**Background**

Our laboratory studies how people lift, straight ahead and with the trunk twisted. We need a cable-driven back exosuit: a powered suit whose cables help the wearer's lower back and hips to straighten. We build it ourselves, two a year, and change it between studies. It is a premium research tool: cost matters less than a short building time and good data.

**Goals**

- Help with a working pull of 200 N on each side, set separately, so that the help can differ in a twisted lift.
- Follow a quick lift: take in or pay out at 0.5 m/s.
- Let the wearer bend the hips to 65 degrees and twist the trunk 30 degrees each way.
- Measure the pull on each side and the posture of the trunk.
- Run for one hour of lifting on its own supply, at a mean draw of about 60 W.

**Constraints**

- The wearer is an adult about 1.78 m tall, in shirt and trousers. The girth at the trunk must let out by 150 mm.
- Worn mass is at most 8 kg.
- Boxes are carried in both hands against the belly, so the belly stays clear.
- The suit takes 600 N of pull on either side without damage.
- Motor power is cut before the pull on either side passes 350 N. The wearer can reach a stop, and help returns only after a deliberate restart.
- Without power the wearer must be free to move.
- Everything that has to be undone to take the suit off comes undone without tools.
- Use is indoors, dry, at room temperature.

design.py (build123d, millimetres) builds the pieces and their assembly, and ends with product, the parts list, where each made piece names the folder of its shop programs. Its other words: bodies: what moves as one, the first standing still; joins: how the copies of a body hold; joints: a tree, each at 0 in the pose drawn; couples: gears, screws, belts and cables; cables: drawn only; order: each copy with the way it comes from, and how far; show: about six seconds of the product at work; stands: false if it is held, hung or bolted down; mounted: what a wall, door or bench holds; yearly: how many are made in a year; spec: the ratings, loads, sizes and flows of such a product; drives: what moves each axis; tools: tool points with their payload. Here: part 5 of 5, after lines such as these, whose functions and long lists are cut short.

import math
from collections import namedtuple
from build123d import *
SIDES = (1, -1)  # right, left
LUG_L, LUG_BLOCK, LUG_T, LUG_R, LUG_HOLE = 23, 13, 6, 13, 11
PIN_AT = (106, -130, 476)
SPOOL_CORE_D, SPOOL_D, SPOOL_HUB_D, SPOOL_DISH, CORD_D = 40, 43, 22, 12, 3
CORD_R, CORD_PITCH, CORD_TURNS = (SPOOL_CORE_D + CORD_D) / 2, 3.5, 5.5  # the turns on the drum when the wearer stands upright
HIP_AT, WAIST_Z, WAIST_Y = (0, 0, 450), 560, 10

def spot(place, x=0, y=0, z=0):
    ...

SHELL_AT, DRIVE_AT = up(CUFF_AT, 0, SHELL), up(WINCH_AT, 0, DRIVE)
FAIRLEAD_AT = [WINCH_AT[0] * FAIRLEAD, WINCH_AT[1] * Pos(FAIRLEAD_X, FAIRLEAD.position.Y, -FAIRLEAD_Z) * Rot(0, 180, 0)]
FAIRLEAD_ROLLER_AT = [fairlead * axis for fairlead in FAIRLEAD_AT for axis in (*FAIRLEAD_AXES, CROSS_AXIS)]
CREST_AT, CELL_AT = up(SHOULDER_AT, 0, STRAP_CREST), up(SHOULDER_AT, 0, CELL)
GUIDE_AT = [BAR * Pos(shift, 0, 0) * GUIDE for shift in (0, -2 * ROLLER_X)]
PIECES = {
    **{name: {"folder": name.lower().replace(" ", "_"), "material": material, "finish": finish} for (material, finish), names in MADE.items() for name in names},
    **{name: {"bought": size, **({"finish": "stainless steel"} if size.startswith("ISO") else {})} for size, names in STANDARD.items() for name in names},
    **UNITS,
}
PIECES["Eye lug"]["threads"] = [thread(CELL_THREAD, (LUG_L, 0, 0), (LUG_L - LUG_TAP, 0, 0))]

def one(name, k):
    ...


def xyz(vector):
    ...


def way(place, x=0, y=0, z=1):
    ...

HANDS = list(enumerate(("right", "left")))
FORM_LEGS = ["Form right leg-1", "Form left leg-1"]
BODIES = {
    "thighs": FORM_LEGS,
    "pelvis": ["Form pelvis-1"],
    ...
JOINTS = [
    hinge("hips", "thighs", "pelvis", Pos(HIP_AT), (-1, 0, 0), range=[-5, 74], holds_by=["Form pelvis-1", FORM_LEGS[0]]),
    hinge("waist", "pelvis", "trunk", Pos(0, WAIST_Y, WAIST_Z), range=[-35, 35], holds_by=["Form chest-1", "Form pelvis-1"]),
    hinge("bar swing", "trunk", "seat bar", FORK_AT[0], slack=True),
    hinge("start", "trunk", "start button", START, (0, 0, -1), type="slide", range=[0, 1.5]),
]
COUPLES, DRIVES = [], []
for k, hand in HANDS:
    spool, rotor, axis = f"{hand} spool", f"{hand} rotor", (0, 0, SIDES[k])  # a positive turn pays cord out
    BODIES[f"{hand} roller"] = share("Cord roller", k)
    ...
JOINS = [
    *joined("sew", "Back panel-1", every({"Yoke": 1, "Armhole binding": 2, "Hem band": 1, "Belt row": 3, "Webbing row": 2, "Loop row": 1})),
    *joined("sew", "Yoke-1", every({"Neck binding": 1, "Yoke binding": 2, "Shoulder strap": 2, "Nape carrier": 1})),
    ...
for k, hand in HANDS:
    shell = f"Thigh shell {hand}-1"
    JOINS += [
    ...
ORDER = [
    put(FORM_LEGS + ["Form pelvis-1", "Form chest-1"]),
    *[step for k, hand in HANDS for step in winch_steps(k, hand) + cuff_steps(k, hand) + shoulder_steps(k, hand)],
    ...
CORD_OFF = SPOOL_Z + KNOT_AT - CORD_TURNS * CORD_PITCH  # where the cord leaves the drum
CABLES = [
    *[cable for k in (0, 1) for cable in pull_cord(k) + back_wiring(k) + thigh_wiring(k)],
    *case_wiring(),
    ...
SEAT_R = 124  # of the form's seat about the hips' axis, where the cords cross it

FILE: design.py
def span(eye, guide):
    """The cord from a fairlead to the bar. It is straight until the hips are bent by about 55 degrees, and then lies over the seat."""
    r, ends = SEAT_R + CORD_D / 2, [Vector(p.Y, p.Z - HIP_AT[2]) for p in (eye, guide)]
    wrap = math.radians(ends[0].get_angle(ends[1])) - sum(math.acos(min(r / end.length, 1)) for end in ends)
    if wrap <= 0:
        return (guide - eye).length
    return math.hypot(guide.X - eye.X, r * wrap + sum(math.sqrt(max(end.length**2 - r**2, 0)) for end in ends))


def lift(hips, waist, swing=0):
    """A pose of the wearer, with the bar's swing away from the seat, and the cord that each winch has paid out for it."""
    pose = Pos(HIP_AT) * Rot(-hips, 0, 0) * Pos(0, WAIST_Y, -HIP_AT[2]) * Rot(0, 0, waist) * Pos(0, -WAIST_Y, 0)
    pose *= Pos(PIN_AT) * Rot(-swing, 0, 0) * Pos(PIN_AT).inverse()
    move = {"hips": hips, "waist": waist, "bar swing": -swing}
    for k, hand in HANDS:
        eye, guide = spot(FAIRLEAD_AT[k]), GUIDE_AT[k]
        move[f"{hand} spool"] = round(math.degrees((span(eye, spot(pose * guide)) - span(eye, spot(guide))) / CORD_R))
    return move


PULL, PROOF = 200, 600  # N on each cord: at work, and without damage
CORD_LOSS = 1.3  # the pull at the drum against that at the hook: four rollers with the legs apart, or the rollers and the trousers in a deep stoop
product = {
    "name": "Cable-driven back exosuit",
    "yearly": 2,  # a laboratory's prototype
    "pieces": PIECES,
    "bodies": BODIES,
    "joins": JOINS,
    "joints": JOINTS,
    "couples": COUPLES,
    "drives": DRIVES,
    "tools": [{"on": f"Spool {hand}-1", "at": xyz(spot(DRIVE_AT[k], CORD_R, 0, CORD_OFF)), "payload_kg": round(PULL * CORD_LOSS / 9.81, 1)} for k, hand in HANDS],
    "cables": CABLES,
    "order": ORDER,
    "show": [{"move": lift(*pose), "seconds": 1.5} for pose in ((70, 0), (0, 0), (55, 20), (0, -15, 12))] + [{"move": lift(0, 0), "seconds": 0.5}],
    "stands": False,
    "mounted": FORM_LEGS,
    "spec": {
        "grams": 6400,  # the suit, without the form
        "volts": 22.2,
        "watts": 60,  # mean draw at a fast pace of lifting, estimated; half of it at four lifts a minute
        "run_hours": 1,
        "loads": [
            *[{"joint": f"{hand} spool", "newton_metres": round(PULL * CORD_LOSS * CORD_R / 1000, 2)} for _, hand in HANDS],
            *[{"on": one("Eye lug", k), "newtons": PROOF, "way": way(CELL_AT[k], -1, 0, 0), "at": xyz(spot(CELL_AT[k], -LUG_HOLE / 2))} for k in (0, 1)],
            *[  # the cord turns 60 degrees on a fairlead's side roller, and as far on its cross roller
                {"on": one("Fairlead roller", 3 * k + n), "newtons": PROOF, "way": way(FAIRLEAD_AT[k], *push), "at": xyz(spot(FAIRLEAD_ROLLER_AT[3 * k + n]))}
                for k in (0, 1)
                for n, push in ((0, (0.87, 0, -0.5)), (2, (0, 0.94, -0.34)))
            ],
            *[
                {"on": f"Spool {hand}-1", "newtons": PROOF, "way": way(DRIVE_AT[k], 0, SIDES[k], 0), "at": xyz(spot(DRIVE_AT[k], SPOOL_CORE_D / 2, 0, CORD_OFF))}
                for k, hand in HANDS
            ],
        ],
    },
}
